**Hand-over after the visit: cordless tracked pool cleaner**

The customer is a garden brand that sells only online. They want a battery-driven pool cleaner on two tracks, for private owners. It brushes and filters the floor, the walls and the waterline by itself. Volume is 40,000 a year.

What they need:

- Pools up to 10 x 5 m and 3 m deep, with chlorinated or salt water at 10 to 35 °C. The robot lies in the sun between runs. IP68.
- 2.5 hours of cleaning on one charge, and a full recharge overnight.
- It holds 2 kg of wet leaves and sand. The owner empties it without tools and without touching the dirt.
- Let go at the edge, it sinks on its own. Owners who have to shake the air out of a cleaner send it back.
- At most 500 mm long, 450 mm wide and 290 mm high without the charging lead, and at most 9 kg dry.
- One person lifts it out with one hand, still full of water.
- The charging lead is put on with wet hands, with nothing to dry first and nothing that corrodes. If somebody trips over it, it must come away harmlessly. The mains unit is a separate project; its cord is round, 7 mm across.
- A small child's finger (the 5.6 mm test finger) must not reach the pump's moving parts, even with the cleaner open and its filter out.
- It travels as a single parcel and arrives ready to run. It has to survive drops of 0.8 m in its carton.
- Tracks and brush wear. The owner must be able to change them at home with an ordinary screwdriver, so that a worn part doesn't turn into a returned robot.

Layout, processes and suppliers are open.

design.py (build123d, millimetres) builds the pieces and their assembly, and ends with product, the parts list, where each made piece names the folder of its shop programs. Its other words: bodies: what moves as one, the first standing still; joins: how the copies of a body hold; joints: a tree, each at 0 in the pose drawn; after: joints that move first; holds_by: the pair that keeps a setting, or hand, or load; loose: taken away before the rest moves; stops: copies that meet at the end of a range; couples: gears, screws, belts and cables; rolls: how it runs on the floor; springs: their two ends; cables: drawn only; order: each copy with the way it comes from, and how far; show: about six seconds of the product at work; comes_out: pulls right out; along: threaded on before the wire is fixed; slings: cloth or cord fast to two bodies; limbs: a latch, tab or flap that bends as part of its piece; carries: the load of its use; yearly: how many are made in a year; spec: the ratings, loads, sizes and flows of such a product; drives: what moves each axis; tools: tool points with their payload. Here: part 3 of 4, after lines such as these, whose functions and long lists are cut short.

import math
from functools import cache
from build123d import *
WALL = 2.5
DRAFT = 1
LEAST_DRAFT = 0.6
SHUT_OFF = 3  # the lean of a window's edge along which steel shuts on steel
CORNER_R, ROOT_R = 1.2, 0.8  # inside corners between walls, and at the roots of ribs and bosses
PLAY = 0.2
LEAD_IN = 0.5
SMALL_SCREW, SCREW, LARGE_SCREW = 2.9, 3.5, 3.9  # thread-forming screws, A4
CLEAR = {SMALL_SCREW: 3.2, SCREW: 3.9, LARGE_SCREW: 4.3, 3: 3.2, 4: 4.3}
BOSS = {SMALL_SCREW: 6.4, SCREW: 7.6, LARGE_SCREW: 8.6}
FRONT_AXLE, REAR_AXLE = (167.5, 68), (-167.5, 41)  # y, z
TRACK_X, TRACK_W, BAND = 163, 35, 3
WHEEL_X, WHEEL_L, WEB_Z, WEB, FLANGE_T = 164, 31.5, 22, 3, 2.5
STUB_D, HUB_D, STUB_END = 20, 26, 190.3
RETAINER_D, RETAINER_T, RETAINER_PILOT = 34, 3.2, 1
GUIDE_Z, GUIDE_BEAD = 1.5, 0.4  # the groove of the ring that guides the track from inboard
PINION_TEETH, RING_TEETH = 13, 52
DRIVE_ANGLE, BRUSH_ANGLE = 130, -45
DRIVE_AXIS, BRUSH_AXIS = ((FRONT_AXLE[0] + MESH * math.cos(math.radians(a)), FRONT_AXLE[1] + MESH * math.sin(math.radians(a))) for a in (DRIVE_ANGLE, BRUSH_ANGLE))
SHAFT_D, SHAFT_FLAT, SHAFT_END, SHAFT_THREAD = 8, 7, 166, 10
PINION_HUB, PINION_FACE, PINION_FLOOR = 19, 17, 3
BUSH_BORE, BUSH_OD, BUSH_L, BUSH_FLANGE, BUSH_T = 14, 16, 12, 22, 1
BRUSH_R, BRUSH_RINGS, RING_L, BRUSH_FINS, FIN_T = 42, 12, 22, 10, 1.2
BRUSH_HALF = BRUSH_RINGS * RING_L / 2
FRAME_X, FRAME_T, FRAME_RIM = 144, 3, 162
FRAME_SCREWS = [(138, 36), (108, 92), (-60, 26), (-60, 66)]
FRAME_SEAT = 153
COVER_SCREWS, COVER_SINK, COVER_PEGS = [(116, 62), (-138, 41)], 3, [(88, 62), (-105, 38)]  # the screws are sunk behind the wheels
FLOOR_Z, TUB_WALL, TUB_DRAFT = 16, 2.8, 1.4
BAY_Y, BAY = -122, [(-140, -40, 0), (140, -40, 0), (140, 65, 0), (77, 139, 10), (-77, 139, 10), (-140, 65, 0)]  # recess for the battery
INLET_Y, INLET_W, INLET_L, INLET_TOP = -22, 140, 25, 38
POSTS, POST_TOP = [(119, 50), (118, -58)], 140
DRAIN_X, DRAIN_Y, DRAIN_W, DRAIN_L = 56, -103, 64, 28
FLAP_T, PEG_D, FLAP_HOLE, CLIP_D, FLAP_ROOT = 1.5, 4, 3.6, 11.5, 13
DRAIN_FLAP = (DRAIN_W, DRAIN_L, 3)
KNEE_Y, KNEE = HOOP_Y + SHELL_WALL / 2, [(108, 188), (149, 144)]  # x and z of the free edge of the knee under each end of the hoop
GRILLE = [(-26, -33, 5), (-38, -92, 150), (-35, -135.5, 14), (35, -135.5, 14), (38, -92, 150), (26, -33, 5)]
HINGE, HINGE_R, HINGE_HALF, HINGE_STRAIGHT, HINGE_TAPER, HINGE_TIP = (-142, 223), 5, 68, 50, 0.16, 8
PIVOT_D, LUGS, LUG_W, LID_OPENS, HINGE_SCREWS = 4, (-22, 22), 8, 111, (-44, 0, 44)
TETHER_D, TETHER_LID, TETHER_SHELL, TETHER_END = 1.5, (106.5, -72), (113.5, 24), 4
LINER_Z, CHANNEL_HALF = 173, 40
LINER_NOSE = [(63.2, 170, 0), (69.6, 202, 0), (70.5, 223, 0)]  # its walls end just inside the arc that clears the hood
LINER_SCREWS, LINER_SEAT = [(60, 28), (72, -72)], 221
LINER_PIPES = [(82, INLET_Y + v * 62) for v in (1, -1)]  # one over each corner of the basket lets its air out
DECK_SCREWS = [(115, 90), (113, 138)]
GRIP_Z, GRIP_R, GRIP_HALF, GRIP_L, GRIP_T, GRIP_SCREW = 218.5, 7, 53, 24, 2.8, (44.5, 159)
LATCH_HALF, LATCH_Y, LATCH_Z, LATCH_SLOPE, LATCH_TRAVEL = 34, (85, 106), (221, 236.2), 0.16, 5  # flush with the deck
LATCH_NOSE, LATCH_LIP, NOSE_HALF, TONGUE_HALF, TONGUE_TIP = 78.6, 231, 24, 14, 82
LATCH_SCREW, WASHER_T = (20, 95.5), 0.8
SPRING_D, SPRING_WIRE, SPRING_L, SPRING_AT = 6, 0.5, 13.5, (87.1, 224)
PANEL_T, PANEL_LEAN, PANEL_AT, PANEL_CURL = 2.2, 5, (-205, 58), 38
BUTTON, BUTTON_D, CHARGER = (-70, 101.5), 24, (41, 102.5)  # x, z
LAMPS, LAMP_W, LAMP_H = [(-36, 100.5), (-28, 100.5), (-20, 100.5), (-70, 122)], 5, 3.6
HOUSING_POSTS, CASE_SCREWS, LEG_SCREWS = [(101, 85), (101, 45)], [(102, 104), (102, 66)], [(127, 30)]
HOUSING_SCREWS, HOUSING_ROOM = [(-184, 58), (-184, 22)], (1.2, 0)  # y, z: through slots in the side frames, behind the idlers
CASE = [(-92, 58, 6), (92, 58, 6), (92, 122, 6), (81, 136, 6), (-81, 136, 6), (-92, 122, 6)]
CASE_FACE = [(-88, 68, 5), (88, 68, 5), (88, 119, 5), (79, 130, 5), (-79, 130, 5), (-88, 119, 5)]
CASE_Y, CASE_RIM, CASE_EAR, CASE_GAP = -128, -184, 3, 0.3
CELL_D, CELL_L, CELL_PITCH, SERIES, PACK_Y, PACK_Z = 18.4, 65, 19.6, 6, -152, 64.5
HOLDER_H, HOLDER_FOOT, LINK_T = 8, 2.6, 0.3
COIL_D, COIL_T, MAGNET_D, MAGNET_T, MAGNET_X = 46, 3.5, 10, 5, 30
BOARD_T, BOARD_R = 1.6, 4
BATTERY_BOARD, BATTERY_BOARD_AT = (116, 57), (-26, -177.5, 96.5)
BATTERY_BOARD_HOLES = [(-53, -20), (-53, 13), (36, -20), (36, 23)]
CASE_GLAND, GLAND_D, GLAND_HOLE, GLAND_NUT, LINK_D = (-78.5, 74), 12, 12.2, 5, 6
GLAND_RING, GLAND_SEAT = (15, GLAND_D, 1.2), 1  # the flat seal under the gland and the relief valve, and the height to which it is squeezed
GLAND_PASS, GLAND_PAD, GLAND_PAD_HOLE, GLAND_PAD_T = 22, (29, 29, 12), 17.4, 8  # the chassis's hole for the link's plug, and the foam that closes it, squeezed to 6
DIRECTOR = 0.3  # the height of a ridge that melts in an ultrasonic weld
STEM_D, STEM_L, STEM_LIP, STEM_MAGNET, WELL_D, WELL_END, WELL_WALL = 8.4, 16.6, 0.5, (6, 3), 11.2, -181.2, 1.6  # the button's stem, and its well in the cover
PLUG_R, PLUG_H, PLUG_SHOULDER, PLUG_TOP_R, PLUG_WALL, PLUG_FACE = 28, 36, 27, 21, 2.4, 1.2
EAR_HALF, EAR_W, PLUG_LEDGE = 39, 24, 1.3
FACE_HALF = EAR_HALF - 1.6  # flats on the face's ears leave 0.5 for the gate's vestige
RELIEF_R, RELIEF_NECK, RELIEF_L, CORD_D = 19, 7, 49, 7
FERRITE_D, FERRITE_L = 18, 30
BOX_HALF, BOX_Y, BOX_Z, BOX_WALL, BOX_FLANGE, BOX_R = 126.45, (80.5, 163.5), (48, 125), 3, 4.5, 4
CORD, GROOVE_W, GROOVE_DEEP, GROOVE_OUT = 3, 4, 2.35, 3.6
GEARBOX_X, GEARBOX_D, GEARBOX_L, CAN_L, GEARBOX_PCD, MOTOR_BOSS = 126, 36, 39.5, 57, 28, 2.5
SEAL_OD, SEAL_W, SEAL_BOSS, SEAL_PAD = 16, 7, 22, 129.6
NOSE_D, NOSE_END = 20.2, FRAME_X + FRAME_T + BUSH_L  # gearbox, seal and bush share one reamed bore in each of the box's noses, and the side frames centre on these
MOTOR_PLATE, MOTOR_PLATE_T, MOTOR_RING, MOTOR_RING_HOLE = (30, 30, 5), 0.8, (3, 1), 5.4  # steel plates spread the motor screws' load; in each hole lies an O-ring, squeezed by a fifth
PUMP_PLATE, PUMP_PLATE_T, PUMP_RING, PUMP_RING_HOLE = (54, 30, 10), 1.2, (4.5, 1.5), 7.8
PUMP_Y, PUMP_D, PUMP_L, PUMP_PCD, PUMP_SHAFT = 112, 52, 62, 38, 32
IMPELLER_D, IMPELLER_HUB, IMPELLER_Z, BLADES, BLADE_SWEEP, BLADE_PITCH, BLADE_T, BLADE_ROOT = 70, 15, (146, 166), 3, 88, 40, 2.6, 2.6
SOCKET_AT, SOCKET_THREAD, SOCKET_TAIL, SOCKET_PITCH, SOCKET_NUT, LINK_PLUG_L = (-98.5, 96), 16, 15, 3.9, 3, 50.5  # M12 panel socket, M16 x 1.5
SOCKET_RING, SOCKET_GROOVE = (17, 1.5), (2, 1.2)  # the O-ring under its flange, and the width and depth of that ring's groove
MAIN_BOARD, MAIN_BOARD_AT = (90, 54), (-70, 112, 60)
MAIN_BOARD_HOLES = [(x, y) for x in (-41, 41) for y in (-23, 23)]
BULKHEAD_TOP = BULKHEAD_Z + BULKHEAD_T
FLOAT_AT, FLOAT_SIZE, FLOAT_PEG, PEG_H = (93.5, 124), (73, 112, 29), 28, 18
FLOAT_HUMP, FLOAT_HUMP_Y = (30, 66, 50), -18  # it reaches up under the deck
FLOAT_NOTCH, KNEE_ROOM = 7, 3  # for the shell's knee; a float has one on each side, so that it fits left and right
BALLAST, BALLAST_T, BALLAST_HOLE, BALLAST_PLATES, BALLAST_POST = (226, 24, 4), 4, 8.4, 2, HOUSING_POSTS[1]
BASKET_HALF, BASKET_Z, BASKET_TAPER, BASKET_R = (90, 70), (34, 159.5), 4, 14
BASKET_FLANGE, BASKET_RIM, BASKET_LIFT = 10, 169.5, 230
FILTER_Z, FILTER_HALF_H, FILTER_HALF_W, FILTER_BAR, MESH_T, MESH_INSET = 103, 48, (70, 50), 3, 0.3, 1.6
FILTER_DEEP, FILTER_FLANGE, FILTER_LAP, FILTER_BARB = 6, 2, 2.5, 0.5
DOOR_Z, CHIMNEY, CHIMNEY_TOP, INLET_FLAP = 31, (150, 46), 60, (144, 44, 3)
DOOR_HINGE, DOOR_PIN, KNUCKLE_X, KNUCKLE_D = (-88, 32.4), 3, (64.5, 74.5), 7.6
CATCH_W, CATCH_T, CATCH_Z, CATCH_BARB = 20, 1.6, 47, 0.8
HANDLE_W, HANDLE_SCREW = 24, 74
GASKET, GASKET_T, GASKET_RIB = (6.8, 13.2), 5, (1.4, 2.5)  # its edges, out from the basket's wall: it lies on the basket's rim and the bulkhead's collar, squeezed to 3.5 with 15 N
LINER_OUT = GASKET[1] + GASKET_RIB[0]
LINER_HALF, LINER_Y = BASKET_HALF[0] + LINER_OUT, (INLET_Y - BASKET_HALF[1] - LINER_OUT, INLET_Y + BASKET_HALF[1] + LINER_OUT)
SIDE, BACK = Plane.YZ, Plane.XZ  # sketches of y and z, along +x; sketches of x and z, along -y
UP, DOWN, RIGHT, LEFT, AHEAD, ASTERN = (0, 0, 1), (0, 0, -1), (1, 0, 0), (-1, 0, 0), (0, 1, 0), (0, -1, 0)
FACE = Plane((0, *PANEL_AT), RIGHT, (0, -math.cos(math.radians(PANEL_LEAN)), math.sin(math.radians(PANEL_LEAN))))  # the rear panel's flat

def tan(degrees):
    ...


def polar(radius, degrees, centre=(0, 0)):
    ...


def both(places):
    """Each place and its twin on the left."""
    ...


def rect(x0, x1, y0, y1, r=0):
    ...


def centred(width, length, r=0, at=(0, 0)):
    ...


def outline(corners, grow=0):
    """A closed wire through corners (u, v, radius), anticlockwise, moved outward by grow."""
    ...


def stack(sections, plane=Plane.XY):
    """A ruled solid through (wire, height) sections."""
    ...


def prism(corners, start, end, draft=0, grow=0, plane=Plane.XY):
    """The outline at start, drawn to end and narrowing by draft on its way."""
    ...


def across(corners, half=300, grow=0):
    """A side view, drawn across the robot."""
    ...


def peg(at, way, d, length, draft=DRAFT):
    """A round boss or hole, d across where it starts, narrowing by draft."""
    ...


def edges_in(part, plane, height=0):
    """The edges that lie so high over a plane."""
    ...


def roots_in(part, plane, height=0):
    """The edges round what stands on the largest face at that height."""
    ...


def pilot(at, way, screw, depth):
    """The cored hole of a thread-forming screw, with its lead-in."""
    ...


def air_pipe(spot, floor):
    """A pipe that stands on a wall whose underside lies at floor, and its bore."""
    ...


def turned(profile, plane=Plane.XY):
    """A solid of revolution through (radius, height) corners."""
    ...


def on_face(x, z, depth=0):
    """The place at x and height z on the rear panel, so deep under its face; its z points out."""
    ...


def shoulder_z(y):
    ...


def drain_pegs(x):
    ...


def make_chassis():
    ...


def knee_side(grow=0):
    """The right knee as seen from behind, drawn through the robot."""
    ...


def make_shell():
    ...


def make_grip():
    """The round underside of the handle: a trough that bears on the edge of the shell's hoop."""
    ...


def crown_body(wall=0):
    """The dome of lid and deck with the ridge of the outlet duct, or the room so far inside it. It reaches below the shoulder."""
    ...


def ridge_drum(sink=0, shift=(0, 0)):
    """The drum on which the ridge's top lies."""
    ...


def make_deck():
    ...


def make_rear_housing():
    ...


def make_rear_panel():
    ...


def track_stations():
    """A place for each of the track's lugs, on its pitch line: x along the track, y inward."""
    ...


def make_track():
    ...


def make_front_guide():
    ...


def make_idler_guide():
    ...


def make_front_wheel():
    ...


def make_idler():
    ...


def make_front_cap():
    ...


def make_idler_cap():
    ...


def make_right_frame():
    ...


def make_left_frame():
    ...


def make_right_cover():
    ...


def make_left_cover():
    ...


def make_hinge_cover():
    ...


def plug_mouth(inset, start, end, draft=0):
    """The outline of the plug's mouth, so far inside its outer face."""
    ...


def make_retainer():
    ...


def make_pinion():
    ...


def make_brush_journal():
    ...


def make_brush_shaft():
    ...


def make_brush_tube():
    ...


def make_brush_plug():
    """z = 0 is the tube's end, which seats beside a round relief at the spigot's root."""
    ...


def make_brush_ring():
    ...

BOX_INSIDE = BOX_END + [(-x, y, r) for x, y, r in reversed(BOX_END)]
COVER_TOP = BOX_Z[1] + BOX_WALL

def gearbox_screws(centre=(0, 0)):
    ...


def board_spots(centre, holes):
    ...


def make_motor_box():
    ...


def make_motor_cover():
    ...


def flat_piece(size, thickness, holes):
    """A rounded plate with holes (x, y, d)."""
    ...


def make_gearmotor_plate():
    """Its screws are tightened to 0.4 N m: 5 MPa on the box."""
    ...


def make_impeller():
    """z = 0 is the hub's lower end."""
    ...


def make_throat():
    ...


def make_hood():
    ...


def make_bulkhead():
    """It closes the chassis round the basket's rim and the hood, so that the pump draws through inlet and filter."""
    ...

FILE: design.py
def make_float():
    with BuildPart() as block:
        for (width, length, height), y, r in ((FLOAT_SIZE, 0, 18), (FLOAT_HUMP, FLOAT_HUMP_Y, 11)):
            with BuildSketch(), Locations((0, y)):
                RectangleRounded(width, length, r)
            extrude(amount=height, taper=2)
            fillet(block.edges().group_by(Axis.Z)[-1], 6)
        add([peg((0, v * FLOAT_PEG, 0), UP, PEG_D - 0.4, PEG_H + 1) for v in (1, -1)], mode=Mode.SUBTRACT)
        notch = Pos(-FLOAT_AT[0], -FLOAT_AT[1], -BULKHEAD_TOP) * (knee_side(KNEE_ROOM) & prism(centred(400, FLOAT_NOTCH, at=(0, KNEE_Y)), BULKHEAD_TOP, KNEE[0][1], -2))
        add([notch, notch.mirror(SIDE)], mode=Mode.SUBTRACT)
    return block.part


def make_ballast():
    """It balances the air in the battery's case."""
    return flat_piece(BALLAST, BALLAST_T, both([(BALLAST_POST[0], 0, BALLAST_HOLE)]))


# ---------------------------------------------------------------- latch and lid liner


def nose_width():
    """The latch's nose is as wide as this; under its lip the sides lean for the shut-off."""
    low, high = LATCH_Z
    rows = [((LATCH_LIP - low) * tan(SHUT_OFF), low), (0, LATCH_LIP), ((LATCH_LIP - high) * tan(DRAFT), high)]
    return across([(NOSE_HALF + out, z, 0) for out, z in rows] + [(-NOSE_HALF - out, z, 0) for out, z in reversed(rows)]).rotate(Axis.Z, 90)


def make_latch():
    (rear, front), (low, high), (x, y) = LATCH_Y, LATCH_Z, LATCH_SCREW
    top = lambda at: high - (at - LATCH_NOSE) * LATCH_SLOPE
    below_top = lambda sink: across([(70, low - 5, 0), (120, low - 5, 0), (120, top(120) - sink, 0), (70, top(70) - sink, 0)])
    with BuildPart() as room:
        add(prism(rect(-LATCH_HALF, LATCH_HALF, rear, front, 4), low, high, DRAFT, -2) & below_top(2.2))
        add([peg((side * x, y, low), UP, 6.6, 14, -DRAFT) for side in (1, -1)], mode=Mode.SUBTRACT)
        fillet(room.faces().sort_by(Axis.Z)[-1].edges(), CORNER_R)
        add([prism(centred(1.8, 7, at=(side * 4.3, rear + 3.5)), low, high, -LEAST_DRAFT) for side in (1, -1)] + [prism(centred(1.8, 18, at=(0, rear + 4)), low + SPRING_D + 0.4, high, -DRAFT)], mode=Mode.SUBTRACT)  # the spring's pocket
    with BuildPart() as latch:
        add(prism(rect(-LATCH_HALF, LATCH_HALF, rear, front, 4), low, high, DRAFT) & below_top(0))
        fillet(latch.faces().sort_by(Axis.Z)[-1].edges(), 1.2)
        nose_side = [(LATCH_NOSE, LATCH_LIP, 0), (rear - 0.3, LATCH_LIP, CORNER_R), (rear - 0.1, low, 0), (rear + 3, low, 0), (rear + 3, top(rear + 3), 0), (LATCH_NOSE + 3, top(LATCH_NOSE + 3), 2), (LATCH_NOSE, LATCH_LIP + 1, 0)]
        add(across(nose_side) & nose_width())  # the nose, which lies over the lid's tongue
        add(room.part, mode=Mode.SUBTRACT)
        add([peg((side * x, y, low + 1), DOWN, 6.6, WALL + 1 + PLAY, 0) for side in (1, -1)])  # guides in the deck's slots
        add([prism(centred(44, 1.6, 0.6, (0, front - k)), top(front - k) - 1, top(front - k) + 0.7) for k in (5, 9, 13)])  # ribs for the thumb
        add([pilot((side * x, y, low - WALL - PLAY), UP, SMALL_SCREW, 12.5) for side in (1, -1)], mode=Mode.SUBTRACT)
    return latch.part


def round_basket(inner, outer, start, end, draft=0):
    """A band round the basket's mouth, between two distances from its wall."""
    return prism(BASKET_TOP, start, end, draft, outer) - prism(BASKET_TOP, start, end, -draft, inner)


def liner_floor(grow):
    """All under the liner's floor, which rises at the rear to the hinge; grow from its middle."""
    mid = LINER_Z + WALL / 2
    return across([(-170, 100, 0), (90, 100, 0), (90, mid, 0), (LINER_Y[0] - 4, mid, 6), (-127, HINGE[1], 4), (-170, HINGE[1], 0)], grow=grow)


def liner_wells(grow=0):
    return [peg((x, y, LINER_Z - 1 + grow), UP, 10.5 + 2 * grow, LINER_SEAT - LINER_Z + 1) for x, y in both(LINER_SCREWS)]


def tether_ear():
    """The ear for the right tether, and the ribs that tie it to a screw's well."""
    (x, y), top, well = TETHER_LID, LINER_Z + WALL, LINER_SCREWS[1][0]
    rib = prism([(well, top - 1, 0), (x + 1.5, top - 1, 0), (x + 1.5, top + 2, 0), (well, top + 14, 0)], 0, 200, plane=BACK)
    return prism(rect(LINER_HALF - 6, x + 2.4, y - 6, y + 6, 1.5), LINER_Z, top) + [rib & prism(centred(300, 2.2, at=(0, y + v * 3.8)), top - 1, top + 15, LEAST_DRAFT) for v in (1, -1)]


def make_liner():
    """The cover of the basket, and the floor and walls of the channel from the pump to the grille."""
    (y, z), (rear, front), half = HINGE, LINER_Y, CHANNEL_HALF
    with BuildPart() as walls:
        add([prism(rect(x - 1.6, x + 1.6, -134, front + 8), LINER_Z + 1, 256, LEAST_DRAFT) for x in (half + 1.6, -half - 1.6)])
        add(across([(-140, 170, 0), *LINER_NOSE, (front + 5, 260, 0), (-140, 260, 0)]), mode=Mode.INTERSECT)
        add(crown_body(WALL + 0.5) + across(rect(-135, 71, 170, 222)), mode=Mode.INTERSECT)
    with BuildPart() as props:  # they hold the grille up against the lid
        add([prism(rect(*sorted((side * (half - 8), side * (half + 2))), at - 1.6, at + 1.6), LINER_Z + 1, 256, LEAST_DRAFT) for side in (1, -1) for at in (-78, -104)])
        add(ridge_drum(WALL + 2.5) & (crown_body(WALL + 0.5) + across(rect(-135, 70, 170, 222))), mode=Mode.INTERSECT)
        add(prism(GRILLE, 247, LINER_Z, LEAST_DRAFT, 0.4), mode=Mode.SUBTRACT)
    with BuildPart() as liner:
        add([prism(BASKET_TOP, 160, 230, grow=LINER_OUT), prism(rect(-half - 2.6, half + 2.6, -134, rear + 1), 160, 230)])
        add(liner_floor(WALL / 2), mode=Mode.INTERSECT)
        add([walls.part, props.part, *liner_wells(WALL), tether_ear(), tether_ear().mirror(SIDE)])
        add([liner_floor(-WALL / 2), *liner_wells()], mode=Mode.SUBTRACT)
        add([round_basket(*edges, LINER_Z, LINER_Z - GASKET_RIB[1], DRAFT) for edges in ((GASKET[0] - GASKET_RIB[0], GASKET[0]), (GASKET[1], LINER_OUT))])  # the gasket's channel
        for pipe, bore in (air_pipe(spot, LINER_Z) for spot in both(LINER_PIPES)):
            add(pipe)
            add(bore, mode=Mode.SUBTRACT)
        for x in LUGS:
            add([prism(rect(x - LUG_W / 2, x + LUG_W / 2, y, y + 12), z - PIVOT_D / 2, z + PIVOT_D / 2), peg((x - LUG_W / 2 - 5, y, z), RIGHT, PIVOT_D, LUG_W + 10, 0)])
        add([peg((x, y, LINER_SEAT - 1), UP, CLEAR[SCREW], 5, 0) for x, y in both(LINER_SCREWS)]
            + [peg((x, y, LINER_Z - 1), UP, TETHER_D + 2 * PLAY, 5, 0) for x, y in both([TETHER_LID])], mode=Mode.SUBTRACT)
    return liner.part

def tether(side):
    """The cord that holds the open lid, with a stop crimped on each end; it lies slack on the bulkhead."""
    (x0, y0), (x1, y1), low = TETHER_LID, TETHER_SHELL, BULKHEAD_TOP + 2
    ends = [(side * x0, y0, LINER_Z + WALL), (side * x1, y1, shoulder_z(y1 - TETHER_END / 2))]
    lying = [(side * x, y, low) for x, y in ((x0, y0), (x0 + 2, y0 + 28), (x1 + 19, y0 + 42), (x1 + 19, y1 - 26), (x1, y1 - 20), (x1, y1))]
    with BuildPart() as cord:
        with BuildLine() as path:
            FilletPolyline(ends[0], *lying, ends[1], radius=6)
        with BuildSketch(Plane(ends[0], z_dir=DOWN)):
            Circle(TETHER_D / 2)
        sweep(path=path.wire())
        add([peg(end, UP, TETHER_END, TETHER_END, 0) for end in ends])
    return cord.part


def make_right_tether():
    return tether(1)


def make_left_tether():
    return tether(-1)


# ---------------------------------------------------------------- filter basket

BASKET_TOP = centred(2 * BASKET_HALF[0], 2 * BASKET_HALF[1], BASKET_R, (0, INLET_Y))
BASKET_SHRINK = (BASKET_Z[1] - BASKET_Z[0]) * tan(BASKET_TAPER)
BASKET_FRONT = INLET_Y + BASKET_HALF[1] - BASKET_SHRINK


def basket_body(inset=0):
    return prism(BASKET_TOP, BASKET_Z[1], BASKET_Z[0], BASKET_TAPER, -inset)


def filter_place(k):
    """The middle of the outer face of the basket's front, left, rear or right wall; y up, z out."""
    reach = BASKET_HALF[1 - k % 2] - (BASKET_Z[1] - FILTER_Z) * tan(BASKET_TAPER)
    return Pos(0, INLET_Y, FILTER_Z) * Rot(0, 0, 90 * k) * Plane((0, reach, 0), LEFT, (0, *polar(1, -BASKET_TAPER))).location


def filter_seat(k):
    return filter_place(k) * Pos(0, 0, -WALL - FILTER_FLANGE)


def window(k, inset=0):
    half, high, r = FILTER_HALF_W[k % 2] - inset, FILTER_HALF_H - inset, 4 - inset
    lean = high * tan(BASKET_TAPER)
    return [(lean - half, -high, r), (half - lean, -high, r), (half + lean, high, r), (-half - lean, high, r)]


def basket_window(k):
    """It goes level through the leaning wall, the way of its slide."""
    return filter_place(k) * stack([(Pos(0, out * tan(BASKET_TAPER)) * outline(window(k), out * tan(DRAFT)), out - WALL / 2) for out in (-WALL, WALL)])


def hinge_pins(d):
    return [peg((side * (KNUCKLE_X[0] - 1), *DOOR_HINGE), (side, 0, 0), d, 22, 0) for side in (1, -1)]


def make_basket():
    low, high = BASKET_Z
    y, z = DOOR_HINGE
    with BuildPart() as basket:
        add([basket_body(), stack([(outline(BASKET_TOP, out), h) for out, h in ((-1, high - WALL - 0.4), (BASKET_FLANGE, high - WALL), (BASKET_FLANGE - 0.2, BASKET_RIM))])])
        add([prism(centred(9, 9.5, at=(0, INLET_Y + way * (HANDLE_SCREW - 0.5))), high - WALL - 0.6, high - 1) for way in (1, -1)])  # seats of the handle's screws
        ear = [(y - KNUCKLE_D / 2, z - KNUCKLE_D / 2, 3.7), (y + KNUCKLE_D / 2, z - KNUCKLE_D / 2, 3.7), (y + KNUCKLE_D / 2 + 0.3, low + 0.5, 0), (y + 9, low + 0.5, 0), (y + 9, z + 12, 0), (y - KNUCKLE_D / 2, z + 4, 3)]
        add([prism(ear, side * (KNUCKLE_X[1] + 0.4), side * (KNUCKLE_X[1] + 6.4), plane=SIDE) for side in (1, -1)])
        add(across([(BASKET_FRONT - 1, CATCH_Z - 4, 0), (BASKET_FRONT + 1.5, CATCH_Z - 4, 0), (BASKET_FRONT + 3, CATCH_Z - 1, 0), (BASKET_FRONT + 3, CATCH_Z, 0), (BASKET_FRONT - 1, CATCH_Z, 0)], CATCH_W / 2))  # the ledge for the door's catch
        add([basket_body(WALL), prism(BASKET_TOP, high, BASKET_RIM + 1, -DRAFT, BASKET_FLANGE - 2.2)], mode=Mode.SUBTRACT)
        add([basket_window(k) for k in range(4)] + hinge_pins(DOOR_PIN - 0.05)
            + [peg((0, INLET_Y + way * HANDLE_SCREW, high - 5), UP, CLEAR[SMALL_SCREW], 6, 0) for way in (1, -1)], mode=Mode.SUBTRACT)
    return basket.part


def filter_barbs(k):
    """In the middle of the outer bays, where the rails can give."""
    return [(u * FILTER_HALF_W[k] * (1 - 1 / (4 - k)), v) for u in (1, -1) for v in (1, -1)]


def barb_gaps(k):
    edge = FILTER_HALF_H - PLAY - 0.1
    return [prism(rect(x - 4.5, x + 4.5, *sorted((v * edge, v * (edge + 4)))), FILTER_FLANGE + WALL + 0.1, -1, -SHUT_OFF) for x, v in filter_barbs(k)]


def filter_frame(k):
    """A lattice that is moulded over its mesh, which lies on z = 0. It snaps into a window from inside the basket, so the flow presses the mesh on its bars and its flange on the wall."""
    edge, bays, face = FILTER_HALF_H - PLAY, 4 - k, FILTER_FLANGE + WALL
    with BuildPart() as frame:
        add([prism(window(k), 0, FILTER_FLANGE, grow=FILTER_LAP), prism(window(k), FILTER_FLANGE, face, DRAFT, -PLAY)])
        add(prism(window(k), 0, face, -DRAFT, -FILTER_BAR), mode=Mode.SUBTRACT)
        add(prism(centred(2 * FILTER_HALF_W[k] - 3, WALL), 0, FILTER_DEEP, DRAFT))
        with GridLocations(2 * FILTER_HALF_W[k] / bays, 0, bays - 1, 1):
            add(prism(centred(WALL, 2 * FILTER_HALF_H - 3), 0, FILTER_DEEP, DRAFT))
        tip = FILTER_HALF_H + FILTER_BARB
        barb = [(edge - 1.6, face - 1, 0), (tip, face - 1, 0), (tip, face + 0.5, 0), (edge - 0.2, face + 2, 0), (edge - 1.6, face + 2, 0)]
        add([prism([(v * u, z, 0) for u, z, _ in barb], x - 4, x + 4, plane=SIDE) for x, v in filter_barbs(k)])
        add([filter_mesh(k), *barb_gaps(k)], mode=Mode.SUBTRACT)
    return frame.part


def filter_mesh(k):
    with BuildPart() as mesh:
        with BuildSketch():
            add(Face(outline(window(k, MESH_INSET))))
        extrude(amount=MESH_T)
    return mesh.part


def make_wide_filter():
    return filter_frame(0)


def make_narrow_filter():
    return filter_frame(1)


def make_wide_mesh():
    return filter_mesh(0)


def make_narrow_mesh():
    return filter_mesh(1)


def chimney(inset=0):
    return prism(centred(*CHIMNEY, 5, (0, INLET_Y)), DOOR_Z + 1 - inset, CHIMNEY_TOP - inset, DRAFT, -inset)


def flap_pegs():
    return [(u * 56, INLET_Y - CHIMNEY[1] / 2 + 6) for u in (-1, 0, 1)]


def catch_window():
    """The way of the blade that forms the barb's underside: its front forms the arm, and its other faces shut on the cavity."""
    top, foot = CATCH_Z + 0.05, DOOR_Z - 1
    leans = [((top - z) * tan(SHUT_OFF), (top - z) * tan(LEAST_DRAFT), z) for z in (top, foot)]
    return stack([(outline(rect(-5.7 - out, 5.7 + out, BASKET_FRONT + 1.8 - out, BASKET_FRONT + 3.35 + ahead)), z) for out, ahead, z in leans])


def make_basket_door():
    (y, z), top, arm = DOOR_HINGE, BASKET_Z[0] - PLAY, BASKET_FRONT + 3.1
    with BuildPart() as door:
        add([prism(BASKET_TOP, DOOR_Z, top, grow=-BASKET_SHRINK), chimney()])
        add(prism(BASKET_TOP, top, top + 3, grow=-BASKET_SHRINK - WALL - 0.6) - prism(BASKET_TOP, top, top + 3, grow=-BASKET_SHRINK - WALL - 2.2))  # the lip that seals it
        for side in (1, -1):
            start, end = (side * x for x in KNUCKLE_X)
            add([peg((start, y, z), (side, 0, 0), KNUCKLE_D - 0.6, KNUCKLE_X[1] - KNUCKLE_X[0], 0), prism(rect(y, y + 9, DOOR_Z, top), start, end, plane=SIDE)])
        hook = [(BASKET_FRONT - 1, DOOR_Z, 0), (arm + CATCH_T + 0.5, DOOR_Z, 0), (arm + CATCH_T + 0.2, CATCH_Z + 5, 0), (arm + 0.6, CATCH_Z + 5, 0), (arm - CATCH_BARB, CATCH_Z + 1, 0), (arm - CATCH_BARB, CATCH_Z + 0.05, 0), (arm + 0.2, CATCH_Z + 0.05, 0), (arm, top, 0), (BASKET_FRONT - 1, top, 0)]
        add(across(hook) & prism(centred(CATCH_W, 30, at=(0, arm)), DOOR_Z, CATCH_Z + 6, DRAFT))
        add([catch_window(), *(prism(rect(x - 2.5, x + 2.5, arm - 2, arm + 0.2), CATCH_Z - 1, CATCH_Z + 6, -DRAFT) for x in (-8, 8))], mode=Mode.SUBTRACT)  # the barb stands over a window
        add([peg((x, y, CHIMNEY_TOP - 1), UP, PEG_D, 5, 0) for x, y in flap_pegs()])
        add([chimney(2.2), prism(centred(INLET_W - 4, INLET_L - 3, 3, (0, INLET_Y + 2)), CHIMNEY_TOP - 4, CHIMNEY_TOP + 1), *hinge_pins(DOOR_PIN + PLAY)], mode=Mode.SUBTRACT)
    return door.part


def flap(size, holes):
    return flat_piece(size, FLAP_T, [(*spot, FLAP_HOLE) for spot in holes])


def make_inlet_flap():
    return flap(INLET_FLAP, [(x, y - INLET_Y) for x, y in flap_pegs()])


def make_drain_flap():
    return flap(DRAIN_FLAP, [(x, y - DRAIN_Y) for x, y in drain_pegs(0)])


def make_basket_handle():
    low, high, half = BASKET_Z[1], BASKET_RIM - 0.5, BASKET_HALF[1] + BASKET_FLANGE - 2.6
    bar = centred(HANDLE_W, 2 * half, 3, (0, INLET_Y))
    with BuildPart() as handle:
        add(prism(bar, low, high, DRAFT))
        fillet(handle.edges().group_by(Axis.Z)[-1], 1.5)
        add([prism(centred(HANDLE_W - 4.4, 2 * HANDLE_SCREW - 5, 1, (0, INLET_Y)), low, high - 2.2, DRAFT),
             *(prism(centred(6.6, 5, at=(x, INLET_Y + way * (half - 4.4))), low, high - 2.2, DRAFT) for x in (-6.2, 6.2) for way in (1, -1))], mode=Mode.SUBTRACT)
        add([pilot((0, INLET_Y + way * HANDLE_SCREW, low), UP, SMALL_SCREW, 7.4) for way in (1, -1)], mode=Mode.SUBTRACT)
    return handle.part


# ---------------------------------------------------------------- battery module

FACE_DEPTH = PANEL_T + CASE_GAP  # of the cover's face under the panel's
CASE_WALL = 2.2


def case_body(inset=0):
    return prism(CASE, -CASE_RIM, -CASE_Y + inset, DRAFT, -inset, BACK)


def make_battery_case():
    half = SERIES * CELL_PITCH / 2 + 2.6
    with BuildPart() as room:
        add(case_body(WALL))
        fillet(edges_in(room, BACK, WALL - CASE_Y), CORNER_R)
        add([prism(rect(x - 1, x + 1, z - 6, z + 6), -CASE_Y, 24 - CASE_Y, LEAST_DRAFT, plane=BACK) for x in (half + 1, -half - 1) for z in (PACK_Z + 2, PACK_Z + CELL_L - 2)], mode=Mode.SUBTRACT)  # they locate the pack
        add([prism(rect(-half - 1, half + 1, z - 3, z + 3), -CASE_Y, -PACK_Y - CELL_PITCH - 1.1, DRAFT, plane=BACK) for z in (PACK_Z + 3, PACK_Z + CELL_L - 3)], mode=Mode.SUBTRACT)  # its holders are bonded to these pads
    with BuildPart() as case:
        add(case_body())
        add([prism(rect(*sorted((x - math.copysign(12, x), x + math.copysign(5.5, x))), z - 5.5, z + 5.5, 2), -CASE_RIM, -CASE_RIM - CASE_EAR, plane=BACK) for x, z in both(CASE_SCREWS)])
        add([room.part, *(peg((x, CASE_Y + 1, z), ASTERN, GLAND_HOLE, 5, 0) for x, z in both([CASE_GLAND])), *(peg((x, CASE_RIM - 1, z), AHEAD, CLEAR[SCREW], 5, 0) for x, z in both(CASE_SCREWS))], mode=Mode.SUBTRACT)
    return case.part


def make_gland_pad():
    return flat_piece(GLAND_PAD, GLAND_PAD_T, [(0, 0, GLAND_PAD_HOLE)])


def cover_platform(inset=0):
    """The part of the battery's cover that stands close behind the panel."""
    return prism(CASE_FACE, -CASE_RIM + 1 - inset, 215, DRAFT, -inset, BACK) & prism(rect(-150, 150, -50, 150), -FACE_DEPTH - inset, -60, plane=FACE)


def battery_board_spots():
    return board_spots(BATTERY_BOARD_AT[::2], BATTERY_BOARD_HOLES)


def magnet_places(depth):
    return [on_face(CHARGER[0] + u * MAGNET_X, CHARGER[1], depth) for u in (1, -1)]


def make_battery_cover():
    seat, inner = BATTERY_BOARD_AT[1] - BOARD_T, FACE_DEPTH + CASE_WALL
    with BuildPart() as room:
        add(cover_platform(CASE_WALL))
        fillet(edges_in(room, FACE, -inner), CORNER_R)
        add([on_face(*BUTTON, inner - 1) * peg((0, 0, 0), DOWN, BUTTON_D + 8, 2, 20)], mode=Mode.SUBTRACT)
        add([place * (peg((0, 0, 0), DOWN, MAGNET_D + 3.4, 3, 7) - peg((0, 0, 0), DOWN, MAGNET_D + 0.1, 3, -6)) for place in magnet_places(inner - 0.5)], mode=Mode.SUBTRACT)
    with BuildPart() as cover:
        add([prism(CASE, -CASE_RIM, WALL - CASE_RIM, plane=BACK), cover_platform()])
        fillet(roots_in(cover, BACK, WALL - CASE_RIM), CORNER_R)
        add(room.part, mode=Mode.SUBTRACT)
        add(prism(CASE, -CASE_RIM, -CASE_RIM - 2.5, 2, -WALL - 0.15, BACK) - prism(CASE, -CASE_RIM, -CASE_RIM - 2.5, grow=-WALL - 1.5, plane=BACK))  # the lip that locates it, and keeps the weld's flash in
        tip = -CASE_RIM - DIRECTOR
        add(prism(CASE, -CASE_RIM, tip, 40, DIRECTOR - WALL / 2, BACK) - prism(CASE, -CASE_RIM, tip, -40, -DIRECTOR - WALL / 2, BACK))  # the energy director, which melts into the case's rim
        add([peg((x, seat, z), ASTERN, BOSS[SMALL_SCREW] - 0.4, seat - on_face(x, z, inner - 1).position.Y, -DRAFT) for x, z in battery_board_spots()]
            + [peg((x, PACK_Y - CELL_PITCH - 1.3, z), ASTERN, 3.6, PACK_Y - CELL_PITCH - 1.3 - on_face(x, z, inner - 1).position.Y, -DRAFT) for x, z in ((49, PACK_Z + 7), (49, PACK_Z + CELL_L - 2.5))])  # posts that keep the pack in
        x, _, z = on_face(*BUTTON, STEM_L * 0.75).position
        add(peg((x, WELL_END, z), ASTERN, WELL_D + 2 * WELL_WALL, 15.5, -2.3))  # the closed well of the button's stem
        add([on_face(*BUTTON, PANEL_T) * peg((0, 0, 0), DOWN, BUTTON_D + 7.4, 1.3, 8), peg((x, WELL_END - WELL_WALL, z), ASTERN, WELL_D, 17, -2.3)]
            + [on_face(*lamp) * prism(centred(LAMP_W, LAMP_H, 0.6), 0, -6, grow=0.1) for lamp in LAMPS]
            + [pilot((x, seat, z), ASTERN, SMALL_SCREW, 14) for x, z in battery_board_spots()], mode=Mode.SUBTRACT)
    return cover.part


def make_light_window():
    """z = 0 is the panel's face."""
    inner = -FACE_DEPTH - CASE_WALL
    with BuildPart() as pipe:
        add([prism(centred(LAMP_W, LAMP_H, 0.6), inner, -1.2, LEAST_DRAFT), prism(centred(LAMP_W + 2, LAMP_H + 2, 1), inner, inner - 1.2), prism(centred(LAMP_W - 1, LAMP_H, 0.6), inner - 1.2, -17, DRAFT)])
    return pipe.part


def cell_spots():
    return [((k - (SERIES - 1) / 2) * CELL_PITCH, v * CELL_PITCH / 2) for k in range(SERIES) for v in (1, -1)]


def make_cell_holder():
    """z = 0 is the plane of the cells' ends."""
    half = SERIES * CELL_PITCH / 2
    with BuildPart() as holder:
        add([peg((*spot, 0.6), UP, CELL_PITCH + 2.2, HOLDER_H) for spot in cell_spots()])
        add([prism(centred(2, 2 * CELL_PITCH + 2.2, at=(side * (half + 1.4), 0)), 0.6, 0.6 + HOLDER_H, LEAST_DRAFT) for side in (1, -1)]
            + [prism(centred(2, 2 * CELL_PITCH + 2.2, at=(side * (half + 1.4), 0)), 0.6, -HOLDER_FOOT, LEAST_DRAFT) for side in (1, -1)])
        add([peg((*spot, 0.6), UP, CELL_D + 0.1, HOLDER_H, -LEAST_DRAFT) for spot in cell_spots()], mode=Mode.SUBTRACT)
    return holder.part


def link_corners(width):
    half, reach, tab = width / 2, CELL_PITCH / 2 + 5, CELL_PITCH + 2.5
    return [(-half, reach, 1), (-half, -reach, 1), (-2.5, -reach, 0.5), (-2.5, -tab, 1), (2.5, -tab, 1), (2.5, -reach, 0.5), (half, -reach, 1), (half, reach, 1)]


LINK_WIDTHS, LINK_HOLE = (CELL_PITCH + 10, 10), 3


def cell_link(width):
    with BuildPart() as link:
        with BuildSketch():
            add(Face(outline(link_corners(width))))
            Circle(LINK_HOLE / 2, mode=Mode.SUBTRACT)
        extrude(amount=LINK_T)
    return link.part


def make_series_link():
    return cell_link(LINK_WIDTHS[0])


def make_end_link():
    return cell_link(LINK_WIDTHS[1])


def board(size, holes):
    with BuildPart() as bare:
        with BuildSketch():
            RectangleRounded(*size, BOARD_R)
            with Locations(*holes):
                Circle(CLEAR[SMALL_SCREW] / 2, mode=Mode.SUBTRACT)
        extrude(amount=BOARD_T)
    return bare.part


def make_main_board():
    return board(MAIN_BOARD, MAIN_BOARD_HOLES)


def make_battery_board():
    return board(BATTERY_BOARD, BATTERY_BOARD_HOLES)


def make_plug_face():
    """It closes the plug and seats its coil and magnets."""
    with BuildPart() as face:
        add(plug_mouth(PLUG_WALL - PLUG_LEDGE + 0.1, 0, PLUG_FACE) & prism(centred(2 * FACE_HALF, 2 * PLUG_R), 0, PLUG_FACE))
        middle = PLUG_WALL - 1.5 * DIRECTOR
        add(plug_mouth(middle - DIRECTOR, PLUG_FACE, PLUG_FACE + DIRECTOR, 40) - plug_mouth(middle + DIRECTOR, PLUG_FACE, PLUG_FACE + DIRECTOR, -40))  # the energy director, which melts into the body's ledge
        add([peg((u * MAGNET_X, 0, PLUG_FACE), UP, MAGNET_D + 2.6, 2.5, 0) - peg((u * MAGNET_X, 0, PLUG_FACE), UP, MAGNET_D + 0.1, 2.5, 0) for u in (1, -1)])
    return face.part


# ---------------------------------------------------------------- bought parts


def pan_screw(d, length, head, height, point):
    with BuildPart() as screw:
        with BuildSketch(Plane.XZ):
            Polygon((0, -length), (d / 2 * (0.2 if point else 0.77), -length), (d / 2, (0.8 if point else 0.12) * d - length), (d / 2, 0), (head / 2, 0), (head / 2, 0.55 * height), (head * 0.32, height), (0, height), align=None)
        revolve(axis=Axis.Z)
        with BuildSketch(Plane.XY.offset(height)):  # the cross recess
            Rectangle(head * 0.5, d * 0.2)
            Rectangle(d * 0.2, head * 0.5)
        extrude(amount=-0.5 * height, mode=Mode.SUBTRACT)
    return screw.part


@cache
def make_tapping_screw(d, length):
    return pan_screw(d, length, 1.9 * d, 0.83 * d, True)


def make_machine_screw():
    """ISO 7045, M4 x 10."""
    return pan_screw(4, 10, 8, 3.1, False)


def make_flanged_screw(d, length, flange, head, height):
    """ISO 7380-2."""
    r, rim = d / 2, 0.42 * height
    with BuildPart() as screw:
        add(turned([(0, -length), (0.77 * r, -length), (r, 0.4 - length), (r, 0), (flange / 2, 0), (flange / 2, rim), (head / 2, rim), (0.42 * head, 0.76 * height), (0.27 * head, height), (0, height)]))
        with BuildSketch(Plane.XY.offset(height)):
            RegularPolygon((d + 1) / 4, 6, major_radius=False)
        extrude(amount=-2 * height / 3, mode=Mode.SUBTRACT)
    return screw.part


def ring(outside, bore, height):
    with BuildPart() as part:
        with BuildSketch():
            Circle(outside / 2)
            if bore:
                Circle(bore / 2, mode=Mode.SUBTRACT)
        extrude(amount=height)
    return part.part


def make_cell():
    with BuildPart() as cell:
        add(turned([(0, 0), (CELL_D / 2 - 0.4, 0), (CELL_D / 2, 0.5), (CELL_D / 2, CELL_L - 1.7), (CELL_D / 2 - 0.4, CELL_L - 1.2), (3.3, CELL_L - 1.2), (3.3, CELL_L), (0, CELL_L)]))
    return cell.part


def make_bush():
    """z = 0 is the flange's underside."""
    with BuildPart() as bush:
        add(turned([(BUSH_BORE / 2, BUSH_T - BUSH_L), (BUSH_OD / 2 - 0.45, BUSH_T - BUSH_L), (BUSH_OD / 2, BUSH_T - BUSH_L + 0.8), (BUSH_OD / 2, 0), (BUSH_FLANGE / 2, 0), (BUSH_FLANGE / 2, BUSH_T), (BUSH_BORE / 2, BUSH_T)]))
    return bush.part


def make_shaft_seal():
    """DIN 3760 A; its rubber jacket is 0.25 over the bore, and its open side, with the spring, faces the water at +z."""
    r, h, w = SHAFT_D / 2, (SEAL_OD + 0.25 - SHAFT_D) / 2, SEAL_W
    section = [(0.93, 0), (1, 0.1), (1, 0.9), (0.93, 1), (0.78, 1), (0.74, 0.28), (0.42, 0.28), (0.36, 0.5), (0.55, 0.6), (0.55, 0.76), (0.4, 0.92), (0.28, 0.92), (0, 0.72), (0.2, 0.28), (0.24, 0)]
    with BuildPart() as seal:
        add(turned([(r + a * h, b * w) for a, b in section]))
    return seal.part


def make_box_seal():
    path = outline(BOX_INSIDE, GROOVE_OUT)
    with BuildPart() as seal:
        with BuildSketch(Plane(path.edges()[0].position_at(0), z_dir=path.edges()[0].tangent_at(0))):
            Circle(CORD / 2)
        sweep(path=path)
    return seal.part


def make_gearmotor():
    """z = 0 is the gearbox's face."""
    r, end = GEARBOX_D / 2, -GEARBOX_L - CAN_L
    with BuildPart() as motor:
        add(turned([(0, end - 2), (5.5, end - 2), (5.5, end), (r - 1.1, end), (r - 0.1, end + 1), (r - 0.1, -GEARBOX_L - 0.5), (r - 0.5, -GEARBOX_L), (r, 0.5 - GEARBOX_L), (r, -0.4), (r - 0.4, 0),
                    (SEAL_OD / 2 - 0.05, 0), (SEAL_OD / 2 - 0.05, MOTOR_BOSS), (SHAFT_D / 2 + 0.05, MOTOR_BOSS), (SHAFT_D / 2 + 0.05, -14), (0, -14)]))
        with Locations((0, 12, end - 1.5), (0, -12, end - 1.5)):
            Box(3.2, 0.5, 7)  # terminals
        with PolarLocations(GEARBOX_PCD / 2, 4, 45):
            Cylinder(1.5, 14, mode=Mode.SUBTRACT)
    return motor.part


def motor_shaft(end, flat):
    with BuildPart() as shaft:
        add(turned([(0, -14), (SHAFT_D / 2, -14), (SHAFT_D / 2, end - LEAD_IN), (SHAFT_D / 2 - LEAD_IN, end), (2, end), (2, end - SHAFT_THREAD), (0, end - SHAFT_THREAD)]))
        with Locations((SHAFT_FLAT, 0, end - flat / 2)):
            Box(SHAFT_D, SHAFT_D, flat, mode=Mode.SUBTRACT)
    return shaft.part


def make_gearmotor_shaft():
    return motor_shaft(SHAFT_END - GEARBOX_X, PINION_HUB + 1)


def make_pump_motor():
    r = PUMP_D / 2
    with BuildPart() as motor:
        add(turned([(0, -PUMP_L - 3), (9, -PUMP_L - 3), (10, -PUMP_L), (r - 2, -PUMP_L), (r - 0.4, 1.6 - PUMP_L), (r - 0.4, 10 - PUMP_L), (r, 10 - PUMP_L), (r, -7), (r - 0.4, -7), (r - 0.4, -0.6), (r - 1, 0),
                    (SEAL_OD / 2 - 0.05, 0), (SEAL_OD / 2 - 0.05, MOTOR_BOSS), (SHAFT_D / 2 + 0.05, MOTOR_BOSS), (SHAFT_D / 2 + 0.05, -14), (0, -14)]))
        with Locations((-r - 1, 5, 16 - PUMP_L), (-r - 1, -5, 16 - PUMP_L)):
            Box(6, 0.6, 4.8)  # terminals
        with GridLocations(PUMP_PCD, 0, 2, 1):
            Cylinder(2, 17, mode=Mode.SUBTRACT)
    return motor.part


def make_pump_shaft():
    return motor_shaft(PUMP_SHAFT, 12)


def make_gland():
    """M12 x 1.5, with its dome nut; z = 0 is the wall's outer face."""
    with BuildPart() as gland:
        add(turned([(0, -8), (GLAND_D / 2 - 0.7, -8), (GLAND_D / 2, -7.3), (GLAND_D / 2, GLAND_SEAT), (6.2, GLAND_SEAT), (6.2, 13), (7.2, 13), (7.2, 16), (6.3, 19.3), (4.6, 21), (0, 21)]))
        with BuildSketch(Plane.XY.offset(GLAND_SEAT), Plane.XY.offset(6), Plane.XY.offset(9.5)):
            RegularPolygon(7.5, 6, major_radius=False)
        extrude(amount=4)
        Cylinder(LINK_D / 2 + 0.05, 60, mode=Mode.SUBTRACT)
    return gland.part


def make_relief_valve():
    """M12 x 1.5; z = 0 is the wall's outer face. Water presses it shut, and gas from a failing cell opens it."""
    with BuildPart() as valve:
        add(turned([(3.5, 0), (3.5, -8), (GLAND_D / 2 - 0.7, -8), (GLAND_D / 2, -7.3), (GLAND_D / 2, GLAND_SEAT), (7.5, GLAND_SEAT), (7.5, 4.4), (6.5, 5), (0, 5), (0, 0)]))
        with BuildSketch(Plane.XY.offset(GLAND_SEAT)):
            RegularPolygon(8.5, 6, major_radius=False)
        extrude(amount=2.5)
    return valve.part


def make_gland_ring():
    return ring(*GLAND_RING)


def make_locknut(thread, flats, height):
    with BuildPart() as nut:
        with BuildSketch():
            RegularPolygon(flats / 2, 6, major_radius=False)
            Circle(thread / 2, mode=Mode.SUBTRACT)
        extrude(amount=height)
    return nut.part


def make_link_socket():
    """M12, with a groove for the O-ring under its flange; z = 0 is the wall's outer face."""
    middle, (width, depth) = sum(SOCKET_RING), SOCKET_GROOVE
    with BuildPart() as socket:
        add(turned([(0, -SOCKET_TAIL), (SOCKET_THREAD / 2 - 0.8, -SOCKET_TAIL), (SOCKET_THREAD / 2, 0.8 - SOCKET_TAIL), (SOCKET_THREAD / 2, 0), (11, 0), (11, 4), (6, 4), (6, -5), (0, -5)]))
        add(ring(middle + width, middle - width, depth), mode=Mode.SUBTRACT)
        with Locations((0, 0, -SOCKET_TAIL - 2)), GridLocations(SOCKET_PITCH, SOCKET_PITCH, 2, 2):
            Cylinder(0.9, 4)  # solder ends
    return socket.part


def make_link_plug():
    """M12, moulded on the link cable; z = 0 is the socket's seat."""
    with BuildPart() as plug:
        add(turned([(0, -4.5), (6, -4.5), (6, 4), (10, 4), (10, 18), (9.5, 18), (9.5, 36), (5, LINK_PLUG_L), (LINK_D / 2 + 0.05, LINK_PLUG_L), (LINK_D / 2 + 0.05, 30), (0, 30)]))
    return plug.part


def make_coil():
    """A flat litz winding on z = 0, backed by its ferrite disc."""
    with BuildPart() as coil:
        add(turned([(10, 0), (COIL_D / 2 - 1.5, 0), (COIL_D / 2 - 1.5, 2), (COIL_D / 2, 2), (COIL_D / 2, COIL_T), (2.5, COIL_T), (2.5, 2), (10, 2)]))
    return coil.part


def make_ferrite():
    r, half, neck = FERRITE_D / 2, FERRITE_L / 2, CORD_D / 2 + 2.5
    side = [(r, half - 0.8), (r - 0.8, half), (neck + 0.2, half), (neck, half + 4.5), (neck - 0.5, half + 5), (CORD_D / 2, half + 5)]
    with BuildPart() as sleeve:
        add(turned(side + [(u, -z) for u, z in reversed(side)]))
        add([peg((*polar(r - 1.2, 45 + 90 * k), z), (*polar(1, 45 + 90 * k), 0), 1.8, 2, 0) for k in range(4) for z in (-half / 2, half / 2)], mode=Mode.SUBTRACT)  # left by the pins that held its core
    return sleeve.part


def make_magnet(d, height):
    with BuildPart() as magnet:
        add(ring(d, 0, height))
        chamfer(magnet.edges().filter_by(GeomType.CIRCLE), 0.2)
    return magnet.part


def make_door_pin():
    with BuildPart() as pin:
        add(ring(DOOR_PIN, 0, 16))
        chamfer(pin.edges().filter_by(GeomType.CIRCLE), 0.3)
    return pin.part


def make_o_ring(bore, cord):
    with BuildPart() as o_ring:
        Torus((bore + cord) / 2, cord / 2)
    return o_ring.part


def make_flap_clip():
    """A push-on washer."""
    r, bore = CLIP_D / 2, PEG_D / 2 - 0.03
    with BuildPart() as clip:
        add(turned([(bore, 1), (r - 2, 0), (r, 0), (r, 0.25), (r - 1.9, 0.25), (bore, 1.3)]))
    return clip.part


def make_lid_gasket():
    """A strip 7 wide, pushed into its channel."""
    with BuildPart() as gasket:
        add(round_basket(GASKET[0] - 0.3, GASKET[1] + 0.3, LINER_Z, LINER_Z - GASKET_T))
    return gasket.part


def make_latch_washer():
    return ring(9, 3.2, WASHER_T)


def make_latch_spring():
    return ring(SPRING_D, SPRING_D - 2 * SPRING_WIRE, SPRING_L)


# ---------------------------------------------------------------- places; of a pair, the right one comes first

SIDES = (1, -1)
FLIP = Rot(180, 0, 0)
OUT = tuple(FACE.z_dir)
COIL_DEPTH = FACE_DEPTH + CASE_WALL
RATIO = RING_TEETH / PINION_TEETH
CORD_PATH = [tuple(on_face(*CHARGER, -PLUG_FACE - COIL_T).position), tuple(on_face(*CHARGER, -PLUG_H - RELIEF_L - 28).position), (48, -372, 84), (64, -432, 44), (134, -477, 14), (148, -524, CORD_D / 2), (168, -574, CORD_D / 2), (192, -603, CORD_D / 2)]


def facing(at, way):
    return Plane(at, z_dir=way).location


def on_axis(side, x, axis, degrees=0):
    """The place on a cross axis at x; its z points outward and its x lies so far round from ahead."""
    return Plane((side * x, *axis), (0, *polar(1, degrees)), (side, 0, 0)).location


def wheel_turn(axle):
    """How far round a wheel stands, with a gap on the track's lug that lies furthest from the middle."""
    lug = max((place.position for place in track_stations()), key=lambda p: p.X * axle[0])
    return math.degrees(math.atan2(lug.Y - axle[1], lug.X - axle[0]))


def pinion_turn(angle):
    return angle + (wheel_turn(FRONT_AXLE) - angle) * RATIO


def on_brush(side, x):
    turns = (pinion_turn(BRUSH_ANGLE) + 360 * k / PINION_TEETH for k in range(PINION_TEETH))
    return on_axis(side, x, BRUSH_AXIS, max(turns, key=lambda a: abs(math.remainder(a + 90, 360 / BRUSH_FINS))))


def on_drive(side, x):
    return on_axis(side, x, DRIVE_AXIS, pinion_turn(DRIVE_ANGLE))


def column_x(k):
    return (k - (SERIES - 1) / 2) * CELL_PITCH


def link_place(k):
    """Link k ends the pack (0 and SERIES) or joins two pairs of cells, below and above in turn."""
    return Pos(column_x(min(max(k - 0.5, 0), SERIES - 1)), PACK_Y, PACK_Z + CELL_L if k % 2 else PACK_Z - LINK_T)


BATTERY_BOARD_PLACE = Plane(BATTERY_BOARD_AT, RIGHT, ASTERN).location
SOCKET_PLACE = facing((SOCKET_AT[0], BOX_Y[0] - BOX_WALL + (BOX_Z[1] - SOCKET_AT[1]) * tan(LEAST_DRAFT), SOCKET_AT[1]), (0, *polar(1, 180 + LEAST_DRAFT)))
GLAND_PLACE, VALVE_PLACE = (facing((x, CASE_Y, z), AHEAD) for x, z in both([CASE_GLAND]))
PROBE_AT = (column_x(0) - CELL_D / 2 - 1.5, PACK_Y - CELL_PITCH / 2, PACK_Z + CELL_L / 2)


def make_thermistor():
    return ring(3, 0, 8)


if __name__ == "__main__":
    track, front_wheel, idler, front_cap, idler_cap, retainer = make_track(), make_front_wheel(), make_idler(), make_front_cap(), make_idler_cap(), make_retainer()
    pinion, bush, brush_plug, brush_ring, shaft_seal = make_pinion(), make_bush(), make_brush_plug(), make_brush_ring(), make_shaft_seal()
    gearmotor, gearmotor_shaft, float_block, ballast, drain_flap, light_window = make_gearmotor(), make_gearmotor_shaft(), make_float(), make_ballast(), make_drain_flap(), make_light_window()
    wide_filter, narrow_filter, wide_mesh, narrow_mesh, door_pin, washer = make_wide_filter(), make_narrow_filter(), make_wide_mesh(), make_narrow_mesh(), make_door_pin(), make_latch_washer()
    cell, cell_holder, series_link, end_link, coil, magnet, flap_clip = make_cell(), make_cell_holder(), make_series_link(), make_end_link(), make_coil(), make_magnet(MAGNET_D, MAGNET_T), make_flap_clip()
    small, small_long, large = make_tapping_screw(SMALL_SCREW, 9.5), make_tapping_screw(SMALL_SCREW, 13), make_tapping_screw(LARGE_SCREW, 16)
    short, medium = (make_tapping_screw(SCREW, length) for length in (13, 16))
    m3, m4, pump_screw = make_flanged_screw(3, 10, 6.9, 5.2, 1.65), make_machine_screw(), make_flanged_screw(4, 12, 9.4, 7.2, 2.2)

    small_seal, large_seal, gearmotor_plate, gland_nut = make_o_ring(*MOTOR_RING), make_o_ring(*PUMP_RING), make_gearmotor_plate(), make_locknut(GLAND_D, 17, GLAND_NUT)
    front_guide, idler_guide, gland_ring = make_front_guide(), make_idler_guide(), make_gland_ring()
    gearmotor_seats = [on_axis(side, SEAL_PAD + MOTOR_PLATE_T, spot) for spot in gearbox_screws(DRIVE_AXIS) for side in SIDES]
    pump_seats = [Pos(side * PUMP_PCD / 2, PUMP_Y, COVER_TOP + PUMP_PLATE_T) for side in SIDES]
    here, pump, guide = Location(), Pos(0, PUMP_Y, BOX_Z[1]), LATCH_Z[0] - WALL - PLAY
    assembly = Compound(children=[
        here * make_chassis(),  # Chassis-1
        here * make_shell(),  # Shell-1
        here * make_deck(),  # Deck-1
        here * make_grip(),  # Grip-1
        here * make_hinge_cover(),  # Hinge cover-1
        here * make_rear_housing(),  # Rear housing-1
        here * make_rear_panel(),  # Rear panel-1
        here * make_right_frame(),  # Right frame-1
        here * make_left_frame(),  # Left frame-1
        here * make_right_cover(),  # Right cover-1
        here * make_left_cover(),  # Left cover-1
        *[Plane((0, BAY_Y - k * BALLAST_T, BALLAST_POST[1]), RIGHT, ASTERN).location * ballast for k in range(BALLAST_PLATES)],  # Ballast
        *[Pos(side * DRAIN_X, DRAIN_Y, FLOOR_Z - FLAP_T) * drain_flap for side in SIDES],  # Drain flap
        *[facing((*spot, FLOOR_Z - FLAP_T), DOWN) * flap_clip for side in SIDES for spot in drain_pegs(side * DRAIN_X)],  # Drain clip
        *[facing((x, y, POST_TOP - WALL), DOWN) * large for x, y in both(POSTS)],  # Shell screw
        *[facing((x, y, shoulder_z(y) - 4), DOWN) * small_long for x, y in both(DECK_SCREWS)],  # Deck screw
        *[facing((x, HINGE[0], HINGE[1] - 10.2), DOWN) * small for x in HINGE_SCREWS],  # Hinge screw
        *[facing((*spot, GRIP_Z - GRIP_R), DOWN) * small for spot in both([GRIP_SCREW])],  # Grip screw
        *[on_axis(side, FRAME_X + FRAME_T, spot) * short for spot in HOUSING_SCREWS for side in SIDES],  # Housing screw
        *[facing((x, CASE_RIM, z), AHEAD) * short for x, z in both(LEG_SCREWS)],  # Panel screw
        *[on_axis(side, FRAME_SEAT + WALL, spot) * large for spot in FRAME_SCREWS for side in SIDES],  # Frame screw
        *[on_axis(side, FRAME_RIM - COVER_SINK, spot) * short for spot in COVER_SCREWS for side in SIDES],  # Cover screw

        *[Plane((side * (TRACK_X + TRACK_W / 2), 0, 0), AHEAD, RIGHT).location * track for side in SIDES],  # Track
        *[on_axis(side, WHEEL_X, FRONT_AXLE, wheel_turn(FRONT_AXLE)) * front_wheel for side in SIDES],  # Front wheel
        *[on_axis(side, WHEEL_X, REAR_AXLE, wheel_turn(REAR_AXLE)) * idler for side in SIDES],  # Idler
        *[on_axis(side, WHEEL_X + GUIDE_Z, FRONT_AXLE) * front_guide for side in SIDES],  # Front guide
        *[on_axis(side, WHEEL_X + GUIDE_Z, REAR_AXLE) * idler_guide for side in SIDES],  # Idler guide
        *[on_axis(side, WHEEL_X, FRONT_AXLE, 177) * front_cap for side in SIDES],  # Front cap
        *[on_axis(side, WHEEL_X, REAR_AXLE) * idler_cap for side in SIDES],  # Idler cap
        *[on_axis(side, STUB_END - RETAINER_PILOT, axle) * retainer for axle in (FRONT_AXLE, REAR_AXLE) for side in SIDES],  # Retainer
        *[on_axis(side, STUB_END - RETAINER_PILOT + RETAINER_T, axle) * large for axle in (FRONT_AXLE, REAR_AXLE) for side in SIDES],  # Axle screw
        *[on_axis(side, NOSE_END, axis) * bush for axis in (DRIVE_AXIS, BRUSH_AXIS) for side in SIDES],  # Bush
        *[place * pinion for place in (on_drive(1, SHAFT_END), on_drive(-1, SHAFT_END), on_brush(-1, SHAFT_END))],  # Pinion
        *[on(side, SHAFT_END + PINION_FLOOR) * m4 for on in (on_drive, on_brush) for side in SIDES],  # Pinion screw
        on_brush(1, SHAFT_END) * make_brush_journal(),  # Brush journal-1
        on_brush(1, 0) * make_brush_shaft(),  # Brush shaft-1
        on_brush(1, 0) * make_brush_tube(),  # Brush tube-1
        *[on_brush(side, BRUSH_HALF) * brush_plug for side in SIDES],  # Brush plug
        *[on_brush(1, (k + 0.5) * RING_L - BRUSH_HALF) * brush_ring for k in range(BRUSH_RINGS)],  # Brush ring

        here * make_motor_box(),  # Motor box-1
        here * make_motor_cover(),  # Motor cover-1
        Pos(0, 0, BOX_Z[1] - GROOVE_DEEP / 2) * make_box_seal(),  # Box seal-1
        Pos(MAIN_BOARD_AT) * make_main_board(),  # Main board-1
        *[on_axis(side, GEARBOX_X, DRIVE_AXIS) * gearmotor for side in SIDES],  # Gearmotor
        *[on_drive(side, GEARBOX_X) * gearmotor_shaft for side in SIDES],  # Gearmotor shaft
        pump * make_pump_motor(),  # Pump motor-1
        pump * make_pump_shaft(),  # Pump shaft-1
        *[place * shaft_seal for place in (*(on_axis(side, GEARBOX_X + MOTOR_BOSS, DRIVE_AXIS) for side in SIDES), pump * Pos(0, 0, MOTOR_BOSS), pump * Pos(0, 0, MOTOR_BOSS + SEAL_W))],  # Shaft seal
        Pos(0, PUMP_Y, IMPELLER_Z[0]) * make_impeller(),  # Impeller-1
        pump * Pos(0, 0, PUMP_SHAFT + PINION_FLOOR) * m4,  # Impeller screw-1
        here * make_throat(),  # Throat-1
        here * make_hood(),  # Hood-1
        here * make_bulkhead(),  # Bulkhead-1
        *[Pos(x, y, BULKHEAD_TOP) * float_block for x, y in both([FLOAT_AT])],  # Float
        SOCKET_PLACE * make_link_socket(),  # Link socket-1
        SOCKET_PLACE * Pos(0, 0, SOCKET_GROOVE[1] / 2) * make_o_ring(*SOCKET_RING),  # Socket O-ring-1
